We build handling lines for washing centres that pool returnable food crates. Crates arrive on dollies, and people now lift them onto an overhead line by hand. We need an automatic crate stacking machine.

1. Take the lid off a stack of one to four crates and set it down left of the line. Send the crates forward singly, and stack the emptied dollies. The machine must also work in reverse.
2. Crates: 600 x 600 x 300 mm, 18 mm walls, nesting 12 mm. A foot rib runs 40 mm above the base; central hand holes lie 35 to 75 mm below the rim. Lids: 630 mm square, lapping 20 mm over the crate.
3. Dollies: 600 mm square, deck 53 mm thick, deck top 375 mm above the floor. Our floor conveyor moves them.
4. Crates leave at the front at a belt height of about 2,270 mm.
5. Loads: crate stack 100 kg, dolly stack 100 kg, single crate 20 kg, lid with anything left on it 20 kg.
6. Within a stack, one crate every 10 s.
7. Space, moving parts included: 3.3 m along the line, 2.7 m across, 3.7 m high.
8. It enters through a 2.4 x 2.4 m door. Total mass at most 1,500 kg.
9. The hall is damp: IP54, and no paint where crates, lids or dollies touch.
10. Supply: 400 V three-phase, 4.5 kW of motors, air at 6 bar. We provide control cabinet and fence.
11. No load may fall when power or air fails.
12. Twelve machines a year, at a build cost near €45,000 each.

The maker is a general machine builder with turning, welding, milling, sheet-metal work, sawing and painting in house. Foundries, moulders, gear cutters and the usual component dealers are within reach.

---

**Raise the stack once**

The outgoing belt decides the layout. A crate on a dolly has its base at 375 mm and must clear a belt at 2,270 mm, so the lowest crate rises about 1.96 m, which leaves 60 mm over the belt.

A gantry gripper could fetch each crate from the stack. At 500 mm/s the lowest crate costs it 8 s up and down, plus over 3 s of traverse, which breaks the 10 s limit. I therefore raise the whole stack and let a small head take the top crate. Between crates the stack rises only 288 mm, most of it while the head is away.

Three zones follow along the line. Lids come off behind a tower, crates rise inside it, and dollies are stacked in a low portal in front. The outgoing conveyor hangs on a cantilever over the portal, so it takes no floor. Its two lower beams are 120 x 40 x 4 tube, 707 mm long. Even 150 kg at the tip gives 735 N x 707 mm / 31,000 mm³ = 17 MPa in each.

**Getting under a crate that sits on a dolly**

No platform fits between crate and deck, but the foot rib does offer a ledge. Two 6 mm stainless pawls, one on each side, swing under it. The load presses each pawl's tail against two stops, so it holds without air. With 50 kg at 57 mm from the pivot, the plate sees 28 Nm over its 370 mm width, or 13 MPa.

Each pawl rides on its own carriage. Two synchronised motors would work, but one fault could tilt the stack. One 35 mm cross shaft drives both chains instead. Half the load, with its carriage, pulls about 785 N at 70 mm radius. That 55 Nm twists the 820 mm between the sprockets by 0.2°, or 0.3 mm of height.

The 1.5 kW gearmotor at 21:1 gives 9,550 x 1.5 / 1,440 x 21 x 0.9 / 0.070 = 2,690 N. The stack and two carriages of roughly 30 kg each need 1,570 N. At rated torque, 188 Nm, the 30 mm circle left under the keyway carries 35 MPa in shear. Fatigue of the C45, with starts at 1.8 times that, the notch and the overhung gear unit's weight, has still to be worked out. The gear unit hangs on the shaft between collars, and a pair of soft bushes takes its torque, so it needs no alignment to the frame.

The cost aim decides the guides. Ball rails here would mean four lengths of 2.68 m on machined seats. I screw stainless bars, 30 x 20, to the welded posts and run slotted polyethylene blocks on them. Shims and wide holes set each block to its bar, and steel inserts let the screws clamp metal on metal.

**Stacking dollies from below**

Adding each dolly on top would need another high gripper. Lifting the stack and running the next dolly beneath it needs only a short stroke; I allow 500 mm. It lifts a deck by 668 - 322 = 346 mm. The raised wheels must also clear the back stop's fingers, whose tops lie 26 mm above the next deck, so a dolly must be lower than 346 - 26 = 320 mm, wheels included. The buyer has to give this height; if it is more, the fork must travel higher. Full stacks must leave through the front, so I cantilever the fork from the rear posts. Guides at all four corners would remove the overhang, but double the guides and need linked chains.

The overhang has a price. A load centred on the flaps hangs 550 mm from the chain, farther out than a dolly backed against its stop. It makes 540 Nm, or about 730 Nm with the fork's own 60 kg. Blocks 420 mm apart turn that into 870 N each. On a 78 x 17 mm flank this is 0.66 MPa, too much for polyethylene that slides at 0.3 m/s all the time. Here it lasts about a second in each cycle; the replaceable blocks' wear is to be tested. At a friction of 0.2, the four loaded blocks add 700 N to 1,570 N of weight. The 1.1 kW drive gives 3,300 N.

Two hanging flaps carry the deck's edges. Their load tries to swing them open: 490 N at the lip's edge, 62 mm out, is 30 Nm. The cylinder acts at 157 mm, so its end lock needs to hold only 194 N if air fails. Four fingers let a dolly pass with 20 mm above its deck, then swing down 41° and become its back stop.

**Lids and the head need real rails**

The lid must clear the dolly sideways. Half of each is 300 + 315 = 615 mm; a 700 mm slide leaves 85 mm between them. The slide rides up and down a mast beside the line, with 1,235 mm of travel for stacks of one to four crates.

Plastic guides fail here. The slide's rails are 76 mm apart and the lid's centre is 515 mm out, so 0.8 mm of total play would move the lid over 5 mm. I use size 20 ball rails for mast, slide and head. Slide and head rails sit on pads milled after welding. The slide is pneumatic; stopping roughly 90 kg at 0.4 m/s takes 7 J plus 6 J of cylinder push, well inside the shock absorbers' 41 J.

The mast's 1.1 kW belt drive gives 2,475 N against about 1,100 N for carriage, gripper and lid. The head's 0.55 kW drive runs at 600 mm/s, so its 1,005 mm trips take 3.4 s there and back before ramps. Its jaws dip into the crate and spread, and stainless tongues enter the hand holes. The hoist pulls 633 N against about 285 N of jaws and crate.

**Twelve a year, through one door**

At this volume I avoid tooling. Frames are sawn S235 tube, mostly with 3 to 5 mm walls, welded to laser-cut plate; the mast is folded from 6 mm sheet. Wear parts are milled or sawn polyethylene. Castings would need patterns for a dozen machines a year. Motors, chains, belts, rails, bearings and cylinders are bought.

The door splits the machine. Tower, portal and mast are separate weldments, bolted together through 16 mm holes, with shims for welding scatter. The tower is the largest, at about 3.1 x 1.85 x 1.3 m; lying down it passes the door.

On site the tower is levelled first, then its floor pads and gates fitted, and portal and mast bolted on. The lift carriages go in from above, which needs about 4 m of headroom. Shaft and chains, the fork, the conveyor and head, the rear gripper and the lid stand follow; boxes, most sensors and the cables come last. Idlers have 10 mm of take-up either way. Energy chains lead cables and hoses to the moving parts. Motor and encoder cables run unbroken from their own connectors; two more connectors bring 24 V and fieldbus.

**Check against the brief**

- Function, both directions: the axes allow it for dollies under 320 mm high. The lid ledges come no lower than 575 mm above the floor, so a stand of 3 mm stainless sheet takes the lid at 655 mm, and the ledges come free below its skirt. The stand's top ends 113 mm short of either jaw's ledge. At left and right it reaches 5 mm past a centred lid, but the jaws let a lid lie 326 - 315 = 11 mm aside, where a skirt thinner than 6 mm would miss it; the top must therefore grow from 640 to at least 652 mm, or stacks and their lids arrive within 5 mm of the line's middle. It takes one lid, which must be gone before the next is set down; how it leaves the fence is open. The sequences are to be tested.
- Crate, lid and dolly sizes: accommodated, with the reservations below.
- Belt height: met, 2,273 mm for about 2,270.
- Loads: the drives have the force worked out above; a proof load is to be tested.
- Rate: I estimate 7 s per crate; to be tested.
- Space: met, 2.91 of 3.3 m long, 2.38 of 2.7 m wide with the slide out, 3.31 of 3.7 m high. This holds for the machine at work; fitting the lift carriages takes about 4 m of height. For 3.7 m they must go in, and be clamped, while the tower lies on its side; raising it takes √(3.1² + 1.3²) = 3.36 m.
- Door: met, 1.85 x 1.3 m through 2.4 x 2.4 m. Mass: about 1,150 kg by estimate; to be weighed.
- No paint at contact faces: met. The upper conveyor's sides stand 22 mm above the belt, inboard of the polyethylene guides, so a crate that wanders meets them; both are stainless steel. Elsewhere the contact faces are stainless steel, polyethylene or PVC. IP54: to be tested. Cross shaft, chains and ball rails are bare steel; their rust protection has to be specified.
- Supply: met; the motors total 1.5 + 1.1 + 1.1 + 0.55 + 0.25 = 4.5 kW, and cylinders are sized at 6 bar.
- Power or air failure: spring brakes hold the lift, fork, mast and head drives, the load holds the pawls, and end locks hold the flaps and swinging lid jaw. The head's hoist and jaws and the other lid jaw rely on check valves; to be tested.
- Cost: not costed; parts and hours have to be added up against €45,000. Plain bars on the long guides, one motor for both lift carriages and tool-free processes serve it.

Some weak spots stay open, but I accept no short grips, from which a stack could slip. Pawls reach only 15 mm under a centred crate. Corner guides in line with the skids' rims would give it 10 mm of play, and leave 5 mm on one side. They stand 7 mm further in, so that 3 mm of play leaves 15 - 3 = 12 mm, and their ends flare outward by 15 mm; whether worn crates still run in, and in reverse still enter from above, has to be tested. The pawls shut 2.5 mm above the dolly's deck, so its height must hold within about 2 mm; unless the buyer confirms that, a sensor must set the lift's stop by the deck. Flap lips that reach 17 mm under a centred deck would hold 5 mm on one side if it rests against the opposite flap's upright. These reach 27 mm, and hold 15 mm there; the room under the dolly, up to 27 + 12 = 39 mm in from its edge, has to be checked. The shut lid ledges pass 3 mm from the crate, so the floor conveyor must stop stacks within 3 mm. That takes a retractable stop, which isn't in the model yet. The mast's rails lie on unmilled sheet, and need shims or milled pads. The head's gantry is milled before it is welded into the tower; its rails need measuring afterwards, and shimming where they are out of line.

design.py (build123d, millimetres) builds the pieces and their assembly, and ends with product, the parts list, where each made piece names the folder of its shop programs. Its other words: bodies: what moves as one, the first standing still; joins: how the copies of a body hold; joints: a tree, each at 0 in the pose drawn; stops: copies that meet at the end of a range; loops: pins that close a linkage; couples: gears, screws, belts and cables; cables: drawn only; order: each copy with the way it comes from, and how far; show: about six seconds of the product at work; carries: the load of its use; yearly: how many are made in a year; spec: the ratings, loads, sizes and flows of such a product; drives: what moves each axis; tools: tool points with their payload. Part 1 of 6:

FILE: design.py
"""Automatic crate stacker: a portal with a fork, a tower with a chain lift, head and conveyor, and a mast with a transfer gripper."""

import math
from collections import defaultdict, namedtuple
from contextlib import contextmanager

from build123d import *


# The work: a dolly with up to four crates waits behind the tower, where the gripper takes the lid off the stack and sets it aside.
# It runs over the skids up to the corner guides; the stop pad rises behind the dolly, and the corner pads square the lowest crate.
# The pawls take that crate by its foot rib, and the lift brings crate after crate to the head, which sets it down on the conveyor.
# The gates let the empty dolly run on under the fingers. These swing down behind it, it is backed up to their tips, and the flaps
# stack it from below; full stacks of dollies leave by the portal's flared mouth. Run backwards, the cycle stacks crates on dollies.
# A dolly's deck is 53 thick. A crate is 300 high with walls of 18, and nests 12 deep; its foot rib is 40 over its base, and its central
# hand holes reach from 35 to 75 under its rim. The lid's skirt laps 20 down over the top crate
CRATE, CRATE_LID = 600, 630  # crates, dollies and lids are square

X, Y, Z = Vector(1, 0, 0), Vector(0, 1, 0), Vector(0, 0, 1)
SIDES = {-1: "left", 1: "right"}

# Hollow sections: width, height, wall; the corner radius is two walls
T80X80, T120X40, T100X40, T80X40 = (80, 80, 4), (120, 40, 4), (100, 40, 4), (80, 40, 4)
T70X40, T60X40, T40X40 = (70, 40, 3), (60, 40, 3), (40, 40, 3)
T100X60, T30X60, T40X30 = (100, 60, 3), (30, 60, 3), (40, 30, 2)
T80X40X5, T120X40X5 = (80, 40, 5), (120, 40, 5)  # the beams that carry profile rails
CAP = 3  # plates that close the tubes' ends
BEND = 1.5  # inner bend radius, in thicknesses
LEAD_IN = 1  # chamfer on shaft ends and seats
VENT = 5  # hole that vents a tube welded shut

# Feet
FOOT, FOOT_HOLES, STUD, NUT = (160, 80, 10), (128, 48), 130, 14.8
LUG, LUG_WIDE, LUG_LONG, MAST_LUG_LONG, LUG_TIP = 12, 50, 115, 55, 25

# Portal
PORTAL_X, PORTAL_Y, PORTAL_DEPTH, PORTAL_SILL, PORTAL_TOP = 580, (50, 850), 900, 100, 1795
PORTAL_IN, PORTAL_OUT, PORTAL_BACK = PORTAL_X - 20, PORTAL_X + 20, PORTAL_Y[1] + 40
PORTAL_POST = PORTAL_TOP - CAP - PORTAL_SILL - 80
FRONT_BEAM_Z, BACK_BEAM_Z, LOW_BEAM_Z = 1730, 1770, 505
BACK_PLATE, BACK_PLATE_Z = 6, (1550, 1790)
SPACER, SHORT_SPACER, SPACER_D = 77, 30, 20
GUIDE_X, GUIDE_Z, GUIDE_MITRES = 190, (400, 1790), (45, 0)
GUIDE_Y = PORTAL_Y[1] - SPACER - T30X60[0]
ROOF, ROOF_HALF = ((PORTAL_Y[0] + 21, 1755), (PORTAL_Y[0] + 21, 1690), (GUIDE_Y - 1, 1515), (GUIDE_Y - 1, 1580)), (490, 290)

# Tower
TOWER_X, TOWER_Y, TOWER_SILL, TOWER_TOP = 410, (1080, 1790), 80, 3170
TOWER_IN, TOWER_OUT, TOWER_FRONT, TOWER_BACK = TOWER_X - 40, TOWER_X + 40, TOWER_Y[0] - 40, TOWER_Y[1] + 40
TOWER_POST = TOWER_TOP - CAP - TOWER_SILL - 80
TOWER_MID = sum(TOWER_Y) / 2
TIE_X, TIE_Z = TOWER_OUT + 20, (1292, 2240, 3115)
TIE_PLATE, TIE_BOLTS = (80, 160, 8), 62
TIE_HOLE, TIE_SHIM = 16, 3  # wide holes and shims take up the scatter of the three welded frames
REAR_BEAM_Y, REAR_BEAM_Z = TOWER_BACK + 60, (2180, 2660)
HEAD_PLATE = (980, 205, 6)
NOSE_Y, DECK_Z, DECK_BEAM_Y, UPPER_TOP = 333, 2050, (355, 1015), 2960
REAR_GUIDE_X, REAR_GUIDE_Z, REAR_GUIDE = 210, (1830, 2895), (70, 45)
CORNER_GUIDE_Z, CORNER_STUB_Z, CORNER_STUB, CORNER_X = (380, 2000), (520, 1800), 105, 306
CORNER_Y = TOWER_Y[0] + 20 + SPACER
STACK_Y = CORNER_Y + 3 + CRATE / 2
SKID_X, SKID_Z, SKID = 310, 260, 780
SKID_STRIP = ((-30, 0), (18, 0), (18, 24), (0, 24), (0, 12), (-30, 12))

# Sliding guides: a stainless bar in a polyethylene block
BAR, BLOCK, BLOCK_SCREWS = (30, 20), (76, 80, 25), 26
BLOCK_PLAY, FLOOR_PLAY = 0.4, 2  # at each flank; and at the floor, for the bow of the posts
BLOCK_REACH = 30  # from the bar's seat to the carriage
BLOCK_SHIM, BLOCK_HOLE = 2, 12  # each block is set to its bar: in depth by shims, sideways in the carriage's wide holes
INSERT, INSERT_FLANGE = 12, (17, 3)  # steel threads in the blocks
BUFFER, STRIKER = (40, 30, 25), (40, 23, 15)

# Profile rail size 20 and its ball block
RAIL_PITCH, RAIL_END, RAIL_SEAT, RAIL_HIGH, BALL_BLOCK, BALL_SCREWS = 60, 20, 9, 17.5, (44, 78, 30), (32, 36)
RAIL_WIDE, RAIL_PAD, RAIL_PAD_BAR = 20, 8, (30, 10)  # the seat that is milled in a welded flat bar

# Roller chain ISO 606 12B-1, and belt AT10
CHAIN, ROLLER, CHAIN_IN, CHAIN_OUT, CHAIN_HIGH, CHAIN_WAIST = 19.05, 12.07, 11.68, 19, 16, 10
BELT, BELT_WIDE, BELT_BACK, BELT_LAND, BELT_TOOTH, PULLEY_TEETH = 10, 40, 1.4, 0.9, 2.5, 25
PULLEY_R = PULLEY_TEETH * BELT / 2 / math.pi
IDLER_AXLE, IDLER_OFF, IDLER_SLEEVE = 24, 18, 28
BELT_AXLE, BELT_AXLE_HALF = 36, 50  # a belt's idler lies between two cheeks
CHEEK, TAKE_UP = 10, 10  # the plate of an idler, and how far its slot lets it go either way
JACK_LUG, JACK_GAP, JACK_SCREW = (22, 24, 12), 30, 40  # the screw that tensions a belt
CHAIN_CLAMP, BELT_GUARD = (20, 16, 50), (60, 20, 80)
BELT_CLAMP, BELT_CLAMP_RIBS, BELT_CLAMP_SCREWS = (70, 200, 16), 19, (56, 50)  # nine teeth for each end of the belt
BELT_CLAMP_BACK = 2.8


def pitch_radius(teeth):
    return CHAIN / 2 / math.sin(math.pi / teeth)


# Chain lift
LIFT_RANGE, LIFT_TEETH, LIFT_LINKS = (-2015, 40), 23, 154.5
LIFT_R = pitch_radius(LIFT_TEETH)
BEARING_PAD, PILLOW, PILLOW_SLOT = (50, 170, 15), (48, 167, 47.6, 127), (20, 17)  # UCP207: width, length, centre height, bolts
SHAFT_D, SHAFT_X, SHAFT_Y, SHAFT_Z = 35, (-660, 510), TOWER_MID + LIFT_R, TOWER_TOP + PILLOW[2]
LIFT_IDLER_Z = SHAFT_Z - LIFT_LINKS * CHAIN
TORQUE_ARM, TORQUE_SHEET, TORQUE_BUSH, TORQUE_FLANGE = 170, 12, (20, 32), (42, 6)  # the gear unit's one soft mount
LIFT_GEAR_X, LIFT_GEAR, LIFT_MOTOR_DROP = -TIE_X - 20 - TORQUE_SHEET - TORQUE_FLANGE[1], (165, 270, 130), 100
HUB_PROUD, COLLAR = 2, (56, 16)
GEAR_KEY_X, GEAR_KEY, SPROCKET_KEY_X = LIFT_GEAR_X - 65, 80, TOWER_X - 20
LIFT_BAR_X, LIFT_BLOCK_Z, LIFT_FRAME_X, LIFT_TUBE_Z, LIFT_FRAME_Z = 390, (2500, 3045), 350, (2430, 2730), (2400, 3110)
LIFT_UPRIGHT = (105, 12)  # its outer edge passes 3 from the limit sensors
LIFT_HALF = TOWER_MID - TOWER_Y[0] - 40 - BLOCK_REACH - LIFT_UPRIGHT[1]
LIFT_BAR_Z = (LIFT_BLOCK_Z[0] - BLOCK[1] / 2 + LIFT_RANGE[0], LIFT_BLOCK_Z[1] + BLOCK[1] / 2 + LIFT_RANGE[1])
LIFT_LIMIT_Z = (398, 3132)
PAWL_SHAFT, PAWL, PAWL_LIP, PAWL_TAIL, PAWL_STOP_Y, PAWL_PIN, PAWL_SWING = 436, (370, 6), 65, 42, 110, (66, 24), 40

# Pivots: a 25 mm shaft on 20 mm journals, in flanged polymer bushes
PIVOT_D, JOURNAL, JOURNAL_LONG, PIVOT_LUG, PIVOT_DROP, BUSH, BUSH_FLANGE = 25, 19.85, 22, (40, 20), 50, (20.05, 23), (30, 1.5)
LEVER, BOSS = 8, (25, 21)
# Round cylinders of 32 bore; between their eyes they are EYES longer than their stroke
EYES, EYE, EYE_PLAY, PIN, PISTON, PISTON_ROD = 136, 14, 1, 10, 32, 12
ROUND_STROKE = {"Round": 50, "Locking": 50, "Finger": 80}
# Guided cylinders: piston, stroke, the body's width and thickness, the place of the guide rods, and how far these stand out behind
Guided = namedtuple("Guided", "bore stroke wide thick rods tail")
SHORT, LONG, HOIST = Guided(32, 50, 112, 48, 39, 0), Guided(32, 125, 112, 48, 39, 35), Guided(40, 75, 120, 54, 43, 0)
GUIDED = {"Short": SHORT, "Long": LONG, "Hoist": HOIST}
GUIDED_DEAD, GUIDED_PLATE, GUIDED_NOSE, GUIDED_ROD, GUIDED_SCREWS = 40, (110, 44, 12), 16, 16, (6.5, 15, 19)
TIP, TIP_SCREWS = (70, 45, 24), (-20, 10)

# Fork
FORK_RANGE, FORK_TEETH, FORK_LINKS = (-250, 250), 15, 60.5
FORK_R = pitch_radius(FORK_TEETH)
FORK_BLOCK_Z, FORK_TUBE_Z, FORK_TUBE_Y, FORK_PLATE = (945, 1365), (870, 1285), 810, 12
FORK_BAR_Z = (FORK_BLOCK_Z[0] - BLOCK[1] / 2 + FORK_RANGE[0], FORK_BLOCK_Z[1] + BLOCK[1] / 2 + FORK_RANGE[1])
FORK_HALF, FORK_FACE = PORTAL_IN - BLOCK_REACH - FORK_PLATE, FORK_TUBE_Y - 20
ARM_X, ARM_TIP, UPRIGHT_X = 335, 148, 250
ARM_TOP, BRACE_RISE = FORK_TUBE_Z[0] + 35, FORK_TUBE_Z[1] - FORK_TUBE_Z[0] - 35
FORK_AXIS_HIGH, FORK_SENSOR_X, FORK_LIMIT_Z = 75, FORK_HALF - 30, (1050, 1572)
FORK_AXIS_Y, FORK_AXIS_Z, FORK_GEAR_X = PORTAL_BACK + BACK_PLATE + FORK_AXIS_HIGH, 1670, -40
FORK_IDLER_Z = FORK_AXIS_Z - FORK_LINKS * CHAIN
PANEL_Y, PANEL_HIGH, PANEL_FLARES = (140, 740), 390, (35, 25)
FLAP_Y, FLAP_SHAFT, FLAP_ARM_Y, FLAP_PLATE_Y, FLAP_DROP, FLAP_LIP = 227, 530, (255, 470), (235, 515), 370, 62
FLAP_Z, FLAP_PIN, FLAP_ANCHOR_Z, FLAP_SWING = FORK_TUBE_Z[0] - 35 - PIVOT_DROP, (78, 145), 1100, 20
FINGER_Z, FINGER_SHAFT, FINGER_X, FINGER_PIN, FINGER_SWING = 533, 736, (-285, -135, 135, 285), (-33, -109), 41
FINGER_Y, FINGER_ANCHOR, FINGER_TOE, FINGER_KNEE, FINGER_SHEET = PORTAL_Y[1] - PIVOT_DROP, (1063, 424), (-155, -135), 25, 6

# Mast and rear lift
MAST_X, MAST_Y, MAST_Z, MAST, MAST_SHEET = -732, 1872, (60, 2345), (384, 60), 6
MAST_SLOT, MAST_SLOT_Z, MAST_TIE_Z, MAST_TIE_Y, DIAGONAL = 198, (487, 2222), (680, 1160, 1880), MAST_Y - 80, 32
MAST_RAIL_X, MAST_RAIL_Z, MAST_RAIL = (MAST_X - 164, MAST_X + 164), 706, 1600
MAST_PULLEY_Z, MAST_TEETH, MAST_CLAMP_Z, MAST_GUARD_OFF, MAST_STRIP = 2440, 189, 1540, (85, 65), (360, 34, 4)
MAST_HOLES = ((156, 390), (-106, 446), (-162, 376), (145, 200), (125, 1020), (-111, 1020))
MAST_CLIPS, IDLER_BRIDGE_Z = ((127, 1690), (-114, 1690), (-114, 1960)), 469  # the screws of cable clips; the clips are left out
CARRIAGE_X, CARRIAGE_Z, CARRIAGE_BLOCK_Z, CARRIAGE_SHEET = (-1020, -520), (1275, 1645), (1330, 1600), 10
CARRIAGE_Y = MAST_Y + BALL_BLOCK[2]
MAST_PULLEY_Y = CARRIAGE_Y - BELT_CLAMP_BACK - BELT_BACK - PULLEY_R
REAR_RANGE, MAST_STOP_X, MAST_STRIKER_Z = (-575, 660), (MAST_X - 118, MAST_X + 118), (1290, 1583)
CABLE_TRAY_X, CABLE_TRAY_Z, HANGER_X = (-1245, -515), 1215, (-840, -620)

# Rear slide and gripper
SLIDE_STROKE, SLIDE_X, SLIDE_Z, SLIDE_RAIL_X, SLIDE_RAIL, SLIDE_RAIL_GAP = 700, (-985, 372), 1442, -880, 1000, 76
SLIDE_BLOCK_X, SLIDER_X, RODLESS, RODLESS_SPARE = (-815, -650), -630, (960, 45, 50), 5
SLIDE_Y = CARRIAGE_Y + CARRIAGE_SHEET + BALL_BLOCK[2]
SLIDE_FACE = SLIDE_Y + RAIL_PAD
COUPLING, DRIVER_TAB, SHOCK, SHOCK_NUT, SHOCK_LUG = (110, 36, 22), (76, 123, 20), (20, 85), (30, 10), (50, 150, 15)
GRIP_Y, GRIP_X, GRIP_Z, GRIP_REACH, GRIP_SHEET = SLIDE_FACE + 46, 350, (1270, 1510), 745, 6
GRIP_VALVES_X, GRIP_HOLE_X, GRIP_BOLTS = -190, -30, 80
GRIP_CROSS_Y, JAW_Y, PIVOT_BLOCK, JAW_TUBE, JAW_HALF = (2370, 2713), 2110, (80, 50, 30), (30, 3), 326
JAW_PIN, JAW_SWING, JAW_ANCHOR = (-24, 97), 28, (2321, 1350)
JAW_DROP, JAW_FACE, HOOK_THICK, HOOK_SCREWS = 95, 30, 40, (-62, -92)  # from the pivot: down to the ledges, and to the face before the lid
LEDGE, LID_PLAY = (14, 20, 600), 2
LID_Y = JAW_Y + JAW_FACE + LID_PLAY + CRATE_LID / 2
LEDGE_Z, PUSH_JAW_Y = GRIP_Z[0] - PIVOT_BLOCK[1] / 2 - JAW_DROP, LID_Y + CRATE_LID / 2 + LID_PLAY - GUIDED_NOSE
STAND, STAND_TOP, STAND_TIE, STAND_Z, STAND_SHEET = (500, 360), (380, 40, 640), (50, 160), 655, 3  # the stand that takes the lid

# Head
HEAD_BEAM_X, HEAD_BEAM_Z, HEAD_BEAM_Y, REAR_COVER_Y = 80, 2868, (300, 1850), 1950
HEAD_RAIL_Y, HEAD_RAIL, HEAD_BLOCK_Y, HEAD_BAR_Y, HEAD_BAR = 305, 1420, (385, 640), (200, 720), (574, 444)
HEAD_DECK_Y, HEAD_DECK, HEAD_RISER, HEAD_CLAMP_Y, HEAD_TUBE_X = 340, (300, 350, 10), 15, 560, 130
HEAD_TUBE_Y, HEAD_TUBE_MITRES = (232, 740), (60, 0)
HEAD_RANGE, HEAD_LIMIT_Y, HEAD_STOP_X, HEAD_STRIKER_Y, HEAD_FLAG_Y, HEAD_LUG = (-35, 1045), (NOSE_Y + 40, 1466), 125, 490, 416, (50, 40, 20)
HEAD_DECK_Z = HEAD_BEAM_Z - 40 - RAIL_PAD - BALL_BLOCK[2]
HEAD_PULLEY_Y, HEAD_TEETH = 240, 164
HEAD_PULLEY_Z = HEAD_DECK_Z + HEAD_RISER + BELT_CLAMP_BACK + BELT_BACK + PULLEY_R
HOIST_Y, HOIST_Z, HOIST_MOUNT, HOIST_PLATE = 475, 2655, 10, (185, 35, 8)
HEAD_TIP_Y, HEAD_JAW_SHEET, TONGUE = 230, 6, (80, 36, 19)  # the tongue's width, its straight length, and its top under the jaw's middle
HEAD_JAW_Z = HOIST_Z - GUIDED_NOSE - HOIST_PLATE[2] - SHORT.thick / 2

# Upper conveyor
DRUM_Y, DRUM_Z, DRUM, DRUM_LONG, DRUM_SHAFT, DRUM_DISC = (270, 1100), 2230, (80, 3), 600, 20, 8
BED_SHEET = 3
CONVEYOR_IN, CONVEYOR_SHEET, CONVEYOR_BELT, BED_Y, NOSE_BAR = 305, 4, (590, 3), (320, 1045), (205, 2245)
DRUM_SHAFT_HALF, DRUM_FLATS, FLANGE_BOLTS, FLANGE_PAD = 354, 14, 45, 10  # UCFL204
AngleGear = namedtuple("AngleGear", "side thick screws shaft plate off")  # off: from its plate to the middle of the belt
MAST_GEAR, HEAD_GEAR = AngleGear(110, 110, 8, 30, 15, 28), AngleGear(100, 90, 6, 20, 10, 50)
ANGLE_GEAR = {"Mast": MAST_GEAR, "Head": HEAD_GEAR}
PULLEY_HUB = 42  # from the middle of the belt

# Floor pads
STOP_PAD_Z, STOP_PAD_SHEET, CORNER_PAD, CORNER_ARM_X, CORNER_TIP = 288, 6, (420, 1940, 400), 420, (60, 37)
GATE, GATE_ARM_X, GATE_TIP = (455, 950, 385), 425, 45

# Energy chains: width, height, radius of the middle line
SMALL_CARRIER, WIDE_CARRIER = (40, 25, 57.5), (76, 35, 64)
CARRIER_TAB, CHAIN_BRACKET, BRACKET_PLAY = (30, 50, 20), (25, 50, 12), 0.5  # what holds a chain's moving end
BRACKET_REACH = CHAIN_BRACKET[2] + BRACKET_PLAY + SMALL_CARRIER[0] / 2  # from the bracket's seat to the middle of its chain
LIFT_CARRIER, LIFT_CARRIER_RUNS = (LIFT_FRAME_X + 20 + CARRIER_TAB[2] + BRACKET_REACH, 1320, 1330), (370, 1120)
MAST_CARRIER, MAST_CARRIER_RUNS = (-974, CARRIAGE_Y - CHAIN_BRACKET[2] - BRACKET_PLAY - WIDE_CARRIER[1] / 2 - WIDE_CARRIER[2], 660), (520, 680)
SLIDE_CARRIER, SLIDE_CARRIER_RUNS = (-790, GRIP_Y - GRIP_SHEET - BRACKET_REACH, CABLE_TRAY_Z + 2 + SMALL_CARRIER[1] / 2 + SMALL_CARRIER[2]), (240, 470)
FORK_CARRIER, FORK_CARRIER_RUNS = (428, TOWER_FRONT - 70, 700), (300, 540)
HEAD_CARRIER, HEAD_CARRIER_RUNS, HEAD_CARRIER_MOUNT = (HEAD_TUBE_X + 20 + CARRIER_TAB[2] + BRACKET_REACH, 1180, HEAD_BEAM_Z - 38), (135, 560), 8
HOSE_CHAIN_RUN, HOSE_CHAIN_Z = 240, (2130, 2630)
HOSE_ARM_HIGH, HOSE_ARM_SHEET, HOSE_ARM_GAP = 50, 5, 5  # the arm that holds a hose chain's outer end

# Junction boxes: width, height, depth
LARGE_BOX, SMALL_BOX, LID, BOX_WALL, BOX_BOSS, BOX_X, BOX_Z = (210, 175, 112), (120, 160, 70), 22, 3, 4, 490, (1238, 1578)
BOX_MOUNT, SENSOR_FLAG, SENSOR_BRACKET = 5, (45, 70, 15), (130, 44, 5)
VALVES, VALVE_PITCH, SOCKETS, SOCKET_PITCH = 12, 16, 6, 28
ROD_D, ROD_OFF, ROD_LONG, ROD_FOOT = 12, 45, 220, (30, 70, 4)
ROD_PLATE, SILL_RODS, SILL_ROD_Z, SILL_AIM, PORTAL_AIM = ((1185, 1455), (120, 250), 6), (1225, 1410), 227, 33, 29
POST_ROD, POST_AIM = (1805, 2020), 32
CONNECTOR_Y, CONNECTOR_PITCH, CONNECTOR_SCREWS = {"Motor": 1640, "Encoder": 1320}, 22, 65

STEEL, STAINLESS, SHAFT_STEEL = "mild steel S235", "stainless steel 304", "steel C45"
POLYETHYLENE = "HDPE"  # the food grade of high molecular weight
BLACK, ORANGE, GREEN, BRIGHT, ZINC = "#141619 paint", "#f56f0a paint", "#0e9b58 plastic", "stainless steel", "zinc steel"
MOTOR_GREY, ALUMINIUM, PALE = "#4b5057 paint", "aluminium", "#dcdcd6 plastic"

# Metric threads: pitch and clearance hole; screw heads: diameter, height, key
THREAD = {4: (0.7, 4.5), 5: (0.8, 5.5), 6: (1, 6.6), 8: (1.25, 9), 10: (1.5, 11), 12: (1.75, 13.5), 14: (2, 15.5), 16: (2, 17.5)}
STANDARD = {"Cap": "ISO4762", "Hex": "ISO4017", "Button": "ISO7380", "Flat": "ISO10642", "Set": "ISO4026"}
HEADS = {
    "Cap": {4: (7, 4, 3), 5: (8.5, 5, 4), 6: (10, 6, 5), 8: (13, 8, 6), 12: (18, 12, 10)},
    "Hex": {6: (10, 4, 0), 8: (13, 5.3, 0), 10: (16, 6.4, 0), 12: (18, 7.5, 0), 14: (21, 8.8, 0)},
    "Button": {5: (9.5, 2.75, 3), 6: (10.5, 3.3, 4)},
    "Flat": {4: (8.96, 2.48, 2.5), 6: (13.44, 3.72, 4), 8: (17.92, 4.96, 5)},
    "Set": {6: (6, 0, 3), 8: (8, 0, 4)},
}
RIVET_NUT = {5: (7, 12, 16), 6: (9, 14, 18), 8: (11, 17, 21), 10: (13, 21, 24)}  # by thread: hole, length, long length; the last 1.25 d are threaded
RIVET_GRIP = 3  # thicker walls take the long ones
EARTH_LUG, LOCK_WASHER = (11, 1, 7, 18), (11, 0.7)  # ring and its thickness, barrel and its reach; DIN 46234 and DIN 6798
WASHER = {  # outside, bore, thickness
    "Washer 6": (12, 6.4, 1.6), "Washer 12": (24, 13, 2.5), "Washer 14": (28, 15, 2.5),
    "Thick washer 8": (23, 8.4, 4), "Thick washer 10": (28, 10.5, 4), "Large washer 12": (37, 13, 3),
}
THIN_NUT = (13, 4)


# ---------------------------------------------------------------- Modelling aids

PIECES = {}
Bore = namedtuple("Bore", "start way d depth tapped blind sink")  # a drilled hole, in its piece's coordinates
BORES = defaultdict(list)  # each screw enters its holes here, so that mating patterns always agree


def title(maker):
    return maker.__name__.removeprefix("make_").replace("_", " ").capitalize()


def made(material, finish):
    def enter(maker):
        PIECES[title(maker)] = {"folder": maker.__name__.removeprefix("make_"), "material": material, "finish": finish}
        return maker
    return enter


def bought(name, finish, material="steel", **more):
    def enter(maker):
        PIECES[title(maker)] = {"bought": name, "finish": finish, "material": material, **more}
        return maker
    return enter


def at(point, up=Z, along=None):
    """The place whose z axis points up and whose x axis points along."""
    if along is None:
        along = Y if abs(up.X) > 0.9 else X
    return Location(Plane(tuple(point), x_dir=along, z_dir=up))


def rod(point, way, d, length, mode=Mode.ADD):
    with Locations(Plane(tuple(point), z_dir=way)):
        Cylinder(d / 2, length, align=(Align.CENTER, Align.CENTER, Align.MIN), mode=mode)


def slab(xs, ys, zs, mode=Mode.ADD):
    with Locations((min(xs), min(ys), min(zs))):
        Box(*(abs(b - a) for a, b in (xs, ys, zs)), align=Align.MIN, mode=mode)


def both(half):
    return (-half, half)


def drill(piece):
    """Cuts the screw holes of a piece: clearance, countersunk and tapped."""
    tools = []
    for bore in BORES[piece]:
        r = bore.d / 2
        rim = [(r, 0), (r, bore.depth), (0, bore.depth)]
        if bore.blind:
            pitch = THREAD[bore.d][0]
            core, floor = r - pitch / 2, bore.depth + 3 * pitch
            rim[-1:] = [(core, bore.depth), (core, floor), (0, floor + 0.6 * core)]
        if bore.sink:
            rim[:1] = [(bore.sink / 2, 0), (r, bore.sink / 2 - r)]
        outline = Face(Wire.make_polygon([(0, 0, 0), *((a, 0, b) for a, b in rim)]))
        tools.append(Plane(bore.start, z_dir=bore.way) * Solid.revolve(outline, 360, Axis.Z))
    if tools:
        add(tools, mode=Mode.SUBTRACT)


def hollow(section):
    w, h, wall = section
    with BuildSketch() as sketch:
        RectangleRounded(w, h, 2 * wall)
        RectangleRounded(w - 2 * wall, h - 2 * wall, wall, mode=Mode.SUBTRACT)
    return sketch.sketch


def ring(d, bore):
    with BuildSketch() as sketch:
        Circle(d / 2)
        Circle(bore / 2, mode=Mode.SUBTRACT)
    return sketch.sketch


def oblong(xs, ys, r=0):
    with BuildSketch() as sketch:
        with Locations((sum(xs) / 2, sum(ys) / 2)):
            Rectangle(xs[1] - xs[0], ys[1] - ys[0])
        if r:
            fillet(sketch.vertices(), r)
    return sketch.sketch


def outline(points, r=0, holes=()):
    """A polygon with rounded corners, and round holes (x, y, d)."""
    points = list(points)
    if sum(a[0] * b[1] - a[1] * b[0] for a, b in zip(points, points[1:] + points[:1])) < 0:
        points.reverse()
    with BuildSketch() as sketch:
        Polygon(*points, align=None)
        if r:
            fillet(sketch.vertices(), r)
        for x, y, d in holes:
            with Locations((x, y)):
                Circle(d / 2, mode=Mode.SUBTRACT)
    return sketch.sketch


def lever(*points, hub=PIVOT_D):
    """A lever with a hub on the shaft, and an arm through the points."""
    with BuildSketch() as sketch:
        Circle(hub / 2 + 9)
        for a, b in zip(((0, 0), *points), points):
            SlotCenterPoint(((a[0] + b[0]) / 2, (a[1] + b[1]) / 2), b, 26)
        Circle(hub / 2 + 0.15, mode=Mode.SUBTRACT)
    return sketch.sketch


def folded(points, t):
    """The section of a folded sheet, from its middle line."""
    points = [Vector(p) for p in points]
    ways = [(b - a).normalized() for a, b in zip(points, points[1:])]
    normals = [Z.cross(w) for w in ways]
    mitres = [normals[0], *((a + b) / (1 + a.dot(b)) for a, b in zip(normals, normals[1:])), normals[-1]]
    left, right = ([p + m * (side * t / 2) for p, m in zip(points, mitres)] for side in (1, -1))
    with BuildSketch() as sketch:
        Polygon(*((p.X, p.Y) for p in right + left[::-1]), align=None)
        for k in range(1, len(points) - 1):
            inner, outer = (left[k], right[k]) if ways[k - 1].cross(ways[k]).Z > 0 else (right[k], left[k])
            fillet(sketch.vertices().sort_by_distance(inner)[0], BEND * t)
            fillet(sketch.vertices().sort_by_distance(outer)[0], BEND * t + t)
    return sketch.sketch


def flange(root, t, wide, angle, points):
    """Folds a flange up from the edge of a sheet. root: x along the edge, y outward, on the sheet's underside."""
    axis = Axis(root.origin + root.z_dir * (BEND * t + t), root.x_dir)
    edge = Face(Wire.make_polygon([root.from_local_coords(p) for p in ((0, 0, 0), (wide, 0, 0), (wide, 0, t), (0, 0, t))]))
    add(Solid.revolve(edge, angle, axis))
    add(Solid.extrude(root * outline(points).face(), root.z_dir * t).rotate(axis, angle))


def mitre(z, angle, keep):
    split(bisect_by=Plane((0, 0, z), z_dir=(-math.sin(math.radians(angle)), 0, math.cos(math.radians(angle)))), keep=keep)


def tube(piece, section, length, start=0, end=0):
    """A sawn length of hollow section along z, with its mitres, and its holes or else a vent."""
    spare = section[0] * bool(start or end)
    if not BORES[piece]:
        BORES[piece].append(Bore(Vector(-section[0] / 2, 0, length / 2), X, VENT, section[2], False, False, 0))
    with BuildPart() as part:
        extrude(Pos(0, 0, -spare) * hollow(section), length + 2 * spare)
        if spare:
            mitre(0, start, Keep.TOP)
            mitre(length, end, Keep.BOTTOM)
        drill(piece)
    return part.part


def shaft_bar(d, zs):
    """Bright bar h9 along z, with a lead-in at each end."""
    with BuildPart() as part:
        rod((0, 0, zs[0]), Z, d, zs[1] - zs[0])
        chamfer(part.edges().filter_by(GeomType.CIRCLE), LEAD_IN)
    return part.part


def plate(piece, sketch, thickness):
    """A piece of one outline, with its holes."""
    with BuildPart() as part:
        extrude(sketch, thickness)
        drill(piece)
    return part.part


def idler_plate(piece, sketch, centre=(0, 0), angle=90):
    with BuildPart() as part:
        with BuildSketch():
            add(sketch)
            with Locations(centre):
                SlotOverall(THREAD[12][1] + 2 * TAKE_UP, THREAD[12][1], rotation=angle, mode=Mode.SUBTRACT)
        extrude(amount=CHEEK)
        drill(piece)
    return part.part


def cap(section):
    with BuildPart() as part:
        extrude(oblong(both(section[0] / 2), both(section[1] / 2), 2 * section[2]), CAP)
    return part.part


# ---------------------------------------------------------------- Portal

@made(STEEL, BLACK)
def make_portal_sill():
    return tube("Portal sill", T80X40, PORTAL_DEPTH - 2 * CAP)


@made(STEEL, BLACK)
def make_portal_front_post():
    return tube("Portal front post", T80X40, PORTAL_POST)


@made(STEEL, BLACK)
def make_portal_rear_post():
    return tube("Portal rear post", T80X40, PORTAL_POST)


@made(STEEL, BLACK)
def make_portal_top_rail():
    return tube("Portal top rail", T80X40, PORTAL_Y[1] - PORTAL_Y[0] - 80)


@made(STEEL, BLACK)
def make_portal_front_beam():
    return tube("Portal front beam", T80X40, 2 * PORTAL_IN)


@made(STEEL, BLACK)
def make_portal_back_beam():
    return tube("Portal back beam", T40X40, 2 * PORTAL_IN)


@made(STEEL, BLACK)
def make_portal_low_beam():
    return tube("Portal low beam", T100X40, 2 * PORTAL_IN)


@made(STEEL, BLACK)
def make_beam_gusset():
    return plate("Beam gusset", outline([(0, 0), (-230, 0), (-230, -55), (-140, -55), (0, -8)]), 6)


@made(STEEL, BLACK)
def make_portal_back_plate():
    high = BACK_PLATE_Z[1] - BACK_PLATE_Z[0]
    with BuildPart() as part:
        extrude(oblong(both(PORTAL_OUT - 10), (0, high), 4), BACK_PLATE)
        for s in SIDES:
            window = [(s * (PORTAL_IN - 10), high - 45), (s * (PORTAL_IN - 110), high - 45), (s * (PORTAL_IN - 10), high - 125)]
            extrude(outline(window, 5), BACK_PLATE, mode=Mode.SUBTRACT)
        drill("Portal back plate")
    return part.part


@made(STEEL, BLACK)
def make_roof_tray():
    origin = Vector(ROOF[1])
    line = [Vector(p) - origin for p in ROOF]
    run, (front, back) = line[2].length, ROOF_HALF
    floor = Plane((0, 0, 0), x_dir=line[2], z_dir=Z.cross(line[2]))
    with BuildPart() as part:
        extrude(folded(line, 2), front, both=True)
        for s in SIDES:
            taper = [(20, s * front), (run - 20, s * back), (run + 50, s * back), (run + 50, s * (front + 10)), (20, s * (front + 10))]
            extrude(floor * outline(taper), 100, both=True, mode=Mode.SUBTRACT)
        drill("Roof tray")
    return part.part


@made(STAINLESS, BRIGHT)
def make_stack_guide():
    """Its mitred foot leads the rising dolly in"""
    return tube("Stack guide", T30X60, GUIDE_Z[1] - GUIDE_Z[0], *GUIDE_MITRES)


@made(STAINLESS, BRIGHT)
def make_long_spacer():
    return plate("Long spacer", Circle(SPACER_D / 2), SPACER)


@made(STAINLESS, BRIGHT)
def make_short_spacer():
    return plate("Short spacer", Circle(SPACER_D / 2), SHORT_SPACER)


@made(STEEL, BLACK)
def make_foot_lug():
    return plate("Foot lug", outline([(LUG_TIP - LUG_LONG, -LUG_WIDE / 2), (LUG_TIP, -LUG_WIDE / 2), (LUG_TIP, LUG_WIDE / 2), (LUG_TIP - LUG_LONG, LUG_WIDE / 2)], 6, [(0, 0, THREAD[16][1])]), LUG)


@made(STEEL, ZINC)
def make_foot_plate():
    with BuildPart() as part:
        with BuildSketch():
            RectangleRounded(*FOOT[:2], 12)
            with GridLocations(*FOOT_HOLES, 2, 2):
                Circle(THREAD[12][1] / 2, mode=Mode.SUBTRACT)  # for M12 floor anchors
        extrude(amount=FOOT[2])
        drill("Foot plate")
    return part.part


@made(STEEL, BLACK)
def make_cap_80x80():
    return cap(T80X80)


@made(STEEL, BLACK)
def make_cap_80x40():
    return cap(T80X40)


@made(STEEL, BLACK)
def make_cap_120x40():
    return cap(T120X40)


@made(STEEL, BLACK)
def make_cap_60x40():
    return cap(T60X40)


@made(STEEL, ORANGE)
def make_cap_70x40():
    return cap(T70X40)


@made(STEEL, ORANGE)
def make_beam_cap():
    return cap(T120X40)


# ---------------------------------------------------------------- Tower

@made(STEEL, BLACK)
def make_tower_sill():
    return tube("Tower sill", T80X80, TOWER_BACK - TOWER_FRONT - 2 * CAP)


@made(STEEL, BLACK)
def make_tower_rear_sill():
    return tube("Tower rear sill", T80X80, 2 * TOWER_IN)


@made(STEEL, BLACK)
def make_left_front_post():
    return tube("Left front post", T80X80, TOWER_POST)


@made(STEEL, BLACK)
def make_right_front_post():
    return tube("Right front post", T80X80, TOWER_POST)


@made(STEEL, BLACK)
def make_left_rear_post():
    return tube("Left rear post", T80X80, TOWER_POST)


@made(STEEL, BLACK)
def make_right_rear_post():
    return tube("Right rear post", T80X80, TOWER_POST)


@made(STEEL, BLACK)
def make_side_tie():
    return tube("Side tie", T80X40, TOWER_BACK - TOWER_FRONT - 2 * CAP)


@made(STEEL, BLACK)
def make_duct_tie():
    return tube("Duct tie", T80X40, TOWER_BACK - TOWER_FRONT - 2 * CAP)


LINK_FACE = PORTAL_OUT + TIE_SHIM + TIE_PLATE[2]
LINK_STUB = LINK_FACE + 40 - CAP - TIE_X - 20
LINK = TOWER_FRONT + CAP - PORTAL_Y[1] + 30


@made(STEEL, BLACK)
def make_link_stub():
    return tube("Link stub", T80X40, LINK_STUB)


@made(STEEL, BLACK)
def make_portal_link():
    return tube("Portal link", T80X40, LINK)


@made(STEEL, BLACK)
def make_tie_plate():
    return plate("Tie plate", oblong(both(TIE_PLATE[0] / 2), both(TIE_PLATE[1] / 2), 6), TIE_PLATE[2])


@made(STAINLESS, BRIGHT)
def make_tie_shim():
    return plate("Tie shim", oblong(both(TIE_PLATE[0] / 2 - 8), both(TIE_PLATE[1] / 2), 3), TIE_SHIM)


@made(STEEL, BLACK)
def make_top_cross_beam():
    return tube("Top cross beam", T80X40, 2 * TOWER_IN)


@made(STEEL, BLACK)
def make_head_plate():
    return plate("Head plate", oblong(both(HEAD_PLATE[0] / 2), (-HEAD_PLATE[1], 0), 4), HEAD_PLATE[2])


@made(STEEL, BLACK)
def make_rear_beam():
    return tube("Rear beam", T60X40, 2 * (TOWER_OUT - CAP))


@made(STEEL, BLACK)
def make_rear_beam_stub():
    return tube("Rear beam stub", T60X40, REAR_BEAM_Y - 20 - TOWER_BACK)


@made(STEEL, BLACK)
def make_deck_side_beam():
    return tube("Deck side beam", T120X40, TOWER_FRONT - NOSE_Y)


@made(STEEL, BLACK)
def make_deck_cross_beam():
    return tube("Deck cross beam", T120X40, 2 * (TOWER_X - 20))


@made(STEEL, BLACK)
def make_upper_post():
    return tube("Upper post", T80X40, UPPER_TOP - CAP - DECK_Z)


@made(STEEL, BLACK)
def make_upper_side_rail():
    return tube("Upper side rail", T80X40, TOWER_FRONT - NOSE_Y - 80)


@made(STEEL, BLACK)
def make_upper_half_beam():
    return tube("Upper half beam", T80X40, TOWER_X - HEAD_BEAM_X - 40)


@made(STEEL, BLACK)
def make_head_beam():
    return tube("Head beam", T80X40X5, HEAD_BEAM_Y[1] - HEAD_BEAM_Y[0])


@made(STEEL, BLACK)
def make_guide_stub():
    return tube("Guide stub", T40X40, CORNER_STUB)


@made(STAINLESS, BRIGHT)
def make_corner_guide():
    """Its side leg is flared beyond the skid's rim, so that a stack which runs aside is led in.
    The flares at its top lead crates in from above; those at its foot let one form serve both sides"""
    t, end = 3, (CORNER_GUIDE_Z[1] - CORNER_GUIDE_Z[0]) / 2 - 25
    with BuildPart() as part:
        extrude(folded([(-60, t / 2), (-t / 2, t / 2), (-t / 2, 38), (17, 64)], t), end - 8, both=True)
        for s in SIDES:
            slab((-60, -12), (0, t), (s * (end - 8), s * end))
            slab((-t, 0), (12, 34), (s * (end - 8), s * end))
            flange(Plane((-36 - s * 24, t, s * end), x_dir=X * s, z_dir=-Y), t, 48, 35, [(0, 0), (48, 0), (48, 25), (0, 25)])
            flange(Plane((-t, 23 - s * 11, s * end), x_dir=Y * s, z_dir=X), t, 22, 35, [(0, 0), (22, 0), (22, 25), (0, 25)])
    return part.part


@made(STAINLESS, BRIGHT)
def make_rear_guide():
    half, deep, t = REAR_GUIDE[0] / 2 - 1.5, REAR_GUIDE[1], 3
    with BuildPart() as part:
        extrude(folded([(-half, deep), (-half, -t / 2), (half, -t / 2), (half, deep)], t), REAR_GUIDE_Z[1] - REAR_GUIDE_Z[0])
        slab(both(24), (-t, 0), (-8, 0))
        flange(Plane((-24, -t, -8), x_dir=X, z_dir=Y), t, 48, 35, [(0, 0), (48, 0), (48, 40), (0, 40)])  # leads the stack in
    return part.part


@made(STAINLESS, BRIGHT)
def make_skid():
    return tube("Skid", T100X60, SKID)


@made(POLYETHYLENE, GREEN)
def make_skid_strip():
    return plate("Skid strip", outline(SKID_STRIP), SKID)


@made(STAINLESS, BRIGHT)
def make_skid_cap():
    return cap(T100X60)


# ---------------------------------------------------------------- Guides and pivots

@made(STAINLESS, BRIGHT)
def make_lift_guide_bar():
    return plate("Lift guide bar", oblong(both(BAR[0] / 2), both(BAR[1] / 2)), LIFT_BAR_Z[1] - LIFT_BAR_Z[0])


@made(STAINLESS, BRIGHT)
def make_fork_guide_bar():
    return plate("Fork guide bar", oblong(both(BAR[0] / 2), both(BAR[1] / 2)), FORK_BAR_Z[1] - FORK_BAR_Z[0])


SLOT_WIDE, SLOT_FLOOR = BAR[0] + 2 * BLOCK_PLAY, BLOCK_REACH - BLOCK_SHIM - BAR[1] - FLOOR_PLAY


@made(POLYETHYLENE, GREEN)
def make_slide_block():
    """A wear part. The loaded fork presses its flank with 0.7 MPa, for about a second in each cycle."""
    with BuildPart() as part:
        extrude(oblong(both(BLOCK[0] / 2), both(BLOCK[1] / 2)), BLOCK[2])
        slab(both(SLOT_WIDE / 2), both(BLOCK[1] / 2), (SLOT_FLOOR, BLOCK[2]), Mode.SUBTRACT)
        chamfer(part.edges().filter_by(Axis.Z).filter_by_position(Axis.X, -SLOT_WIDE / 2 - 1, SLOT_WIDE / 2 + 1), LEAD_IN)
        with Locations(*((x, 0, BLOCK[2]) for x in both(BLOCK_SCREWS))):
            CounterBoreHole(INSERT / 2, INSERT_FLANGE[0] / 2 + 0.5, INSERT_FLANGE[1])
    return part.part


@made(STAINLESS, BRIGHT)
def make_block_shim():
    return plate("Block shim", oblong(both(BLOCK[0] / 2), both(BLOCK[1] / 2), 2), BLOCK_SHIM)


def rail_pad(piece, length):
    """Seat, reference edge and threads of both rails are machined in one set-up, after welding."""
    wide, thick = RAIL_PAD_BAR
    with BuildPart() as part:
        slab(both(wide / 2), (0, length), (0, thick))
        slab((-wide / 2, RAIL_WIDE / 2), (0, length), (RAIL_PAD, thick), Mode.SUBTRACT)
        drill(piece)
    return part.part


@made(STEEL, BLACK)
def make_head_rail_pad():
    return rail_pad("Head rail pad", HEAD_RAIL)


@made(STEEL, ORANGE)
def make_slide_rail_pad():
    return rail_pad("Slide rail pad", SLIDE_RAIL)


@made(STEEL, ORANGE)
def make_striker():
    """Meets a buffer, or passes 3 from an inductive sensor"""
    return plate("Striker", oblong(both(STRIKER[0] / 2), both(STRIKER[1] / 2)), STRIKER[2])


TIP_NOSE = 14


@made(POLYETHYLENE, GREEN)
def make_tip():
    with BuildPart() as part:
        with BuildSketch() as sketch:
            Rectangle(*TIP[:2])
            fillet(sketch.vertices().group_by(Axis.X)[-1], TIP_NOSE)
            fillet(sketch.vertices().group_by(Axis.X)[0], 3)
        extrude(amount=TIP[2])
        drill("Tip")
    return part.part


PIVOT_BORE = JAW_TUBE[0] + 0.3


@made(POLYETHYLENE, GREEN)
def make_pivot_block():
    with BuildPart() as part:
        with BuildSketch():
            RectangleRounded(*PIVOT_BLOCK[:2], 3)
            Circle(PIVOT_BORE / 2, mode=Mode.SUBTRACT)
        extrude(amount=PIVOT_BLOCK[2])
        chamfer(part.faces().sort_by(Axis.Z)[-1].inner_wires()[0].edges(), LEAD_IN)
        drill("Pivot block")
    return part.part


@made(STAINLESS, BRIGHT)
def make_pivot_lug():
    with BuildPart() as part:
        with BuildSketch():
            Circle(PIVOT_LUG[0] / 2)
            Rectangle(PIVOT_LUG[0], PIVOT_DROP, align=(Align.CENTER, Align.MIN))
            Circle(BUSH[1] / 2, mode=Mode.SUBTRACT)  # H7
        extrude(amount=PIVOT_LUG[1])
        chamfer(part.faces().sort_by(Axis.Z)[0].inner_wires()[0].edges(), LEAD_IN / 2)
        drill("Pivot lug")
    return part.part


def pivot_shaft(length):
    with BuildPart() as part:
        add(shaft_bar(JOURNAL, (-JOURNAL_LONG, length + JOURNAL_LONG)))
        rod((0, 0, 0), Z, PIVOT_D, length)
    return part.part


@made(STAINLESS, BRIGHT)
def make_flap_shaft():
    return pivot_shaft(FLAP_SHAFT)


@made(STAINLESS, BRIGHT)
def make_finger_shaft():
    return pivot_shaft(FINGER_SHAFT)


@made(STAINLESS, BRIGHT)
def make_pawl_shaft():
    return pivot_shaft(PAWL_SHAFT)


@made(STEEL, ORANGE)
def make_cylinder_boss():
    with BuildPart() as part:
        rod((0, 0, 0), Z, *BOSS)
        drill("Cylinder boss")
    return part.part


# ---------------------------------------------------------------- Chain lift

@made(STEEL, BLACK)
def make_bearing_pad():
    return plate("Bearing pad", oblong(both(BEARING_PAD[0] / 2), both(BEARING_PAD[1] / 2), 4), BEARING_PAD[2])


@made(STEEL, BLACK)
def make_torque_plate():
    points = [(-80, -70), (80, -70), (80, -140), (30, -TORQUE_ARM - 35), (-30, -TORQUE_ARM - 35), (-80, -140)]
    return plate("Torque plate", outline(points, 8, [(0, -TORQUE_ARM, TORQUE_BUSH[1])]), TORQUE_SHEET)


@made(STEEL, BLACK)
def make_lift_idler_cheek():
    foot = TOWER_SILL + 80 - LIFT_IDLER_Z
    return idler_plate("Lift idler cheek", outline([(-55, foot), (55, foot), (25, 30), (-25, 30)]))


@made(STEEL, BLACK)
def make_jack_lug():
    return plate("Jack lug", oblong(both(JACK_LUG[0] / 2), both(JACK_LUG[1] / 2)), JACK_LUG[2])


KEYS = {35: (10, 8, 36, 5), 30: (8, 7, 40, 4), 25: (8, 7, 40, 4), 20: (6, 6, 32, 3.5)}  # DIN 6885 A by shaft: width, height, length, depth in the shaft


def keyway(d, z, long=None):
    """A keyway on the +x side of a shaft along z."""
    wide, _, usual, deep = KEYS[d]
    with BuildSketch(Plane((d / 2 - deep, 0, z), x_dir=Z, z_dir=X)) as sketch:
        SlotOverall(long or usual, wide)
    extrude(sketch.sketch, d, mode=Mode.SUBTRACT)


def keyed_bore(d, zs):
    wide, high, _, deep = KEYS[d]
    rod((0, 0, zs[0]), Z, d, zs[1] - zs[0], Mode.SUBTRACT)
    slab((0, d / 2 - deep + high + 0.3), both(wide / 2), zs, Mode.SUBTRACT)


@made(SHAFT_STEEL, "steel")
def make_cross_shaft():
    """Bright bar h9, keyed to the motor and both sprockets"""
    with BuildPart() as part:
        rod((0, 0, SHAFT_X[0]), Z, SHAFT_D, SHAFT_X[1] - SHAFT_X[0])  # longer than the lathe: its ends stay as sawn
        keyway(SHAFT_D, GEAR_KEY_X, GEAR_KEY)
        for x in both(SPROCKET_KEY_X):
            keyway(SHAFT_D, x)
    return part.part


@made(STEEL, ORANGE)
def make_lift_upright():
    low, high = (z - sum(LIFT_FRAME_Z) / 2 for z in LIFT_FRAME_Z)
    return plate("Lift upright", oblong(both(LIFT_UPRIGHT[0] / 2), (low, high), 4), LIFT_UPRIGHT[1])


@made(STEEL, ORANGE)
def make_lift_lower_tube():
    return tube("Lift lower tube", T60X40, 2 * LIFT_HALF)


@made(STEEL, ORANGE)
def make_lift_upper_tube():
    return tube("Lift upper tube", T60X40, 2 * LIFT_HALF)


LIFT_PANEL_HIGH = LIFT_TUBE_Z[1] - LIFT_TUBE_Z[0] + 60


@made(STEEL, ORANGE)
def make_pawl_anchor_plate():
    return plate("Pawl anchor plate", outline([(0, 0), (30, 0), (62, 130), (62, 190), (30, LIFT_PANEL_HIGH), (0, LIFT_PANEL_HIGH)]), 8)


@made(STEEL, ORANGE)
def make_carrier_tab():
    """Takes the bracket at the moving end of an energy chain."""
    return plate("Carrier tab", oblong(both(CARRIER_TAB[0] / 2), both(CARRIER_TAB[1] / 2)), CARRIER_TAB[2])


@made(STAINLESS, BRIGHT)
def make_lift_panel():
    return plate("Lift panel", oblong(both(LIFT_HALF - 12), both(LIFT_PANEL_HIGH / 2), 10), 2)


@made(STEEL, ORANGE)
def make_anchor_pad():
    return plate("Anchor pad", oblong(both(30), both(CHAIN_CLAMP[2] / 2), 4), TOWER_X - CHAIN_CLAMP[0] - LIFT_FRAME_X - 20)


@made(STEEL, ORANGE)
def make_sensor_flag():
    """Passes 3 from an inductive sensor"""
    return plate("Sensor flag", oblong(both(SENSOR_FLAG[0] / 2), both(SENSOR_FLAG[1] / 2)), SENSOR_FLAG[2])

@made(STAINLESS, BRIGHT)
def make_pawl():
    """The stack presses its tail against two stops, so that it holds without air; unloaded, it opens upward"""
    return plate("Pawl", oblong((-PAWL_LIP, PAWL_TAIL), both(PAWL[0] / 2), 8), PAWL[1])


@made(STEEL, ORANGE)
def make_pawl_stop():
    return plate("Pawl stop", outline([(0, 0), (25, 0), (25, 35), (8, 80), (0, 80)]), 8)


@made(STAINLESS, BRIGHT)
def make_pawl_lever():
    return plate("Pawl lever", lever(PAWL_PIN), LEVER)


@made(STEEL, BLACK)
def make_carrier_hanger():
    with BuildPart() as part:
        extrude(folded([(-1.5, -45), (-1.5, -1.5), (-48, -1.5)], 3), 230, both=True)
        drill("Carrier hanger")
    return part.part


# ---------------------------------------------------------------- Fork

@made(STEEL, ORANGE)
def make_fork_side_plate():
    return plate("Fork side plate", outline([(-70, -130), (-5, -130), (-5, 20), (38, 33), (38, 540), (-70, 540)], 6), FORK_PLATE)


@made(STEEL, ORANGE)
def make_fork_cross_tube():
    return tube("Fork cross tube", T70X40, 2 * FORK_HALF)


@made(STEEL, ORANGE)
def make_fork_upright():
    return tube("Fork upright", T40X40, FORK_TUBE_Z[1] - FORK_TUBE_Z[0] - 70)


@made(STEEL, ORANGE)
def make_left_fork_arm():
    return tube("Left fork arm", T70X40, FORK_FACE - ARM_TIP)


@made(STEEL, ORANGE)
def make_right_fork_arm():
    return tube("Right fork arm", T70X40, FORK_FACE - ARM_TIP)


BRACE, BRACE_MITRES = math.hypot(BRACE_RISE, BRACE_RISE), (45, -45)


@made(STEEL, ORANGE)
def make_fork_brace():
    return tube("Fork brace", T40X40, BRACE, *BRACE_MITRES)


CHAIN_LUG = 20


@made(STEEL, ORANGE)
def make_chain_lug():
    reach = FORK_AXIS_Y - FORK_R + 30 - FORK_TUBE_Y - 20
    return plate("Chain lug", outline([(0, -20), (reach, -20), (reach, 24), (55, 24), (0, 50)]), CHAIN_LUG)


FORK_BRACKET = (FORK_CARRIER[1] - SMALL_CARRIER[2], FORK_CARRIER[2] + FORK_CARRIER_RUNS[1] - CHAIN_BRACKET[1] / 2)


@made(STEEL, ORANGE)
def make_fork_carrier_tab():
    y, z = FORK_BRACKET[0] - FORK_TUBE_Y - 20, FORK_BRACKET[1] - FORK_TUBE_Z[1]
    return plate("Fork carrier tab", outline([(0, 20), (0, -27), (y - 15, z - 28), (y + 15, z - 28), (y + 15, z + 28), (35, 20)]), 8)


def side_panel(piece, hand):
    """Flared at the entry and along the top."""
    t, long = 2, PANEL_Y[1] - PANEL_Y[0]
    with BuildPart() as part:
        extrude(oblong((0, long), (0, PANEL_HIGH)), t)
        flange(Plane((0, 0, 0), x_dir=Y, z_dir=Z), t, PANEL_HIGH - 10, PANEL_FLARES[0], [(0, 0), (PANEL_HIGH - 10, 0), (PANEL_HIGH + 150, 180), (20, 180)])
        flange(Plane((10, PANEL_HIGH, 0), x_dir=X, z_dir=Z), t, long - 60, PANEL_FLARES[1], [(0, 0), (long - 60, 0), (long - 60, 60), (0, 60)])
        if hand < 0:
            mirror(about=Plane.XY, mode=Mode.REPLACE)
        drill(piece)
    return part.part


@made(STAINLESS, BRIGHT)
def make_left_side_panel():
    return side_panel("Left side panel", -1)


@made(STAINLESS, BRIGHT)
def make_right_side_panel():
    return side_panel("Right side panel", 1)


@made(STAINLESS, BRIGHT)
def make_flap_arm():
    return tube("Flap arm", T40X30, FLAP_DROP + 22)


@made(STAINLESS, BRIGHT)
def make_flap_plate():
    side = -T40X30[0] / 2 - 1.5
    with BuildPart() as part:
        extrude(folded([(side, 140), (side, 1.5), (-FLAP_LIP, 1.5)], 3), (FLAP_PLATE_Y[1] - FLAP_PLATE_Y[0]) / 2, both=True)
        with BuildSketch(Plane.YZ):
            with Locations(*((30, z) for z in both(35))):
                SlotOverall(50, 10, rotation=90)  # drains
        extrude(amount=side - 1.5, mode=Mode.SUBTRACT)
    return part.part


@made(STAINLESS, BRIGHT)
def make_flap_lever():
    return plate("Flap lever", lever((FLAP_PIN[0], 30), FLAP_PIN), LEVER)


@made(STAINLESS, BRIGHT)
def make_finger():
    """Forward, a dolly passes under it. Swung down, all of it lies behind the stack guides' face, and its tip is the dolly's back stop."""
    top = (PIVOT_D + FINGER_SHEET) / 2
    with BuildPart() as part:
        extrude(folded([(12, top), (-62, top), (-62, FINGER_TOE[1] + FINGER_KNEE), (-62 - FINGER_KNEE, FINGER_TOE[1]), FINGER_TOE], FINGER_SHEET), 20, both=True)
        drill("Finger")
    return part.part


@made(STAINLESS, BRIGHT)
def make_swing_lever():
    return plate("Swing lever", lever(FINGER_PIN), LEVER)


@made(STEEL, BLACK)
def make_finger_cover():
    with BuildPart() as part:
        extrude(folded([(35, 1), (-99, 1), (-99, -160)], 2), 100, both=True)
        drill("Finger cover")
    return part.part


@made(STEEL, BLACK)
def make_fork_idler_cheek():
    end = FINGER_ANCHOR[0] - PORTAL_BACK + 22
    points = [(0, 45), (105, 45), (end, -60), (end, -100), (95, -100), (0, -45)]
    return idler_plate("Fork idler cheek", outline(points), (FORK_AXIS_Y - PORTAL_BACK, FORK_IDLER_Z - LOW_BEAM_Z))


@made(STEEL, BLACK)
def make_finger_boss():
    return make_cylinder_boss()


# ---------------------------------------------------------------- Mast

@made(STEEL, BLACK)
def make_mast():
    t, half = MAST_SHEET, (MAST[0] - MAST_SHEET) / 2
    low, high = (z - MAST_Z[0] for z in MAST_SLOT_Z)
    with BuildPart() as part:
        extrude(folded([(-half, -MAST[1]), (-half, -t / 2), (half, -t / 2), (half, -MAST[1])], t), MAST_Z[1] - MAST_Z[0])
        with BuildSketch(Plane.XZ):
            with Locations((0, (low + high) / 2)):
                SlotOverall(high - low, MAST_SLOT, rotation=90)
            RectangleRounded(174, 74, 5)
            with Locations(*((x, z - MAST_Z[0]) for x, z in MAST_HOLES)):
                Circle(4)
        extrude(amount=t, mode=Mode.SUBTRACT)
        drill("Mast")
    return part.part


@made(STEEL, BLACK)
def make_mast_head_strip():
    return plate("Mast head strip", oblong(both(MAST_STRIP[0] / 2), both(MAST_STRIP[1] / 2), 2), MAST_STRIP[2])


MAST_FACE = -TOWER_OUT - TIE_SHIM - TIE_PLATE[2]
MAST_TIE = MAST_FACE - MAST_X + MAST[0] / 2
MAST_DIAGONAL, DIAGONAL_MITRES = (MAST_TIE_Y - 20 - TOWER_Y[0]) / math.cos(math.radians(DIAGONAL)), (DIAGONAL - 90, DIAGONAL)


@made(STEEL, BLACK)
def make_mast_tie():
    return tube("Mast tie", T40X40, MAST_TIE)


@made(STEEL, BLACK)
def make_mast_diagonal():
    return tube("Mast diagonal", T40X40, MAST_DIAGONAL, *DIAGONAL_MITRES)


@made(STEEL, BLACK)
def make_mast_lug():
    root = LUG_TIP - MAST_LUG_LONG
    return plate("Mast lug", outline([(root, -LUG_WIDE / 2), (LUG_TIP, -LUG_WIDE / 2), (LUG_TIP, LUG_WIDE / 2), (root, LUG_WIDE / 2)], 0, [(0, 0, THREAD[16][1])]), LUG)


MAST_WEB = MAST_Y - MAST_SHEET - MAST_PULLEY_Y


@made(STEEL, BLACK)
def make_mast_motor_plate():
    top = MAST_Z[1] + 1 - MAST_PULLEY_Z
    points = [(-55, 55), (55, 55), (55, top), (MAST_WEB, top), (MAST_WEB, top - 110), (-15, top - 110), (-55, top)]
    return plate("Mast motor plate", outline(points, 0, [(0, 0, MAST_GEAR.shaft + 6)]), MAST_GEAR.plate)


def mast_idler_plate(piece, top):
    points = [(-40, top), (30, top), (30, -15), (MAST_WEB, -35), (MAST_WEB, -150), (-15, -150), (-40, -60)]
    return idler_plate(piece, outline(points))


@made(STEEL, BLACK)
def make_mast_idler_plate():
    return mast_idler_plate("Mast idler plate", MAST_GUARD_OFF[0] + 12)


@made(STEEL, BLACK)
def make_mast_idler_cheek():
    return mast_idler_plate("Mast idler cheek", JACK_GAP + JACK_LUG[2] + 4)


@made(STEEL, BLACK)
def make_idler_bridge():
    """Spaces the idler's two cheeks; its screw holds the three on the mast while they are welded."""
    return plate("Idler bridge", oblong(both(BELT_AXLE_HALF), (-45, 15)), 12)


@made(POLYETHYLENE, GREEN)
def make_belt_guard():
    """Fills the gap between the belt's runs, before the nip of a pulley."""
    return plate("Belt guard", oblong(both(BELT_GUARD[0] / 2), both(BELT_GUARD[1] / 2)), BELT_GUARD[2])


def channel(piece, wide, deep, t, length):
    half = (wide - t) / 2
    with BuildPart() as part:
        extrude(folded([(-half, deep), (-half, t / 2), (half, t / 2), (half, deep)], t), length)
        drill(piece)
    return part.part


@made(STEEL, ORANGE)
def make_orange_duct():
    return channel("Orange duct", 100, 50, 2, 1295)


@made(STEEL, "#8e9397 paint")
def make_grey_duct():
    return channel("Grey duct", 70, 45, 2, 1670)


@made(STAINLESS, BRIGHT)
def make_carrier_trough():
    with BuildPart() as part:
        extrude(folded([(-1, 125), (-1, -1), (-99, -1), (-99, 45)], 2), 850)
        drill("Carrier trough")
    return part.part
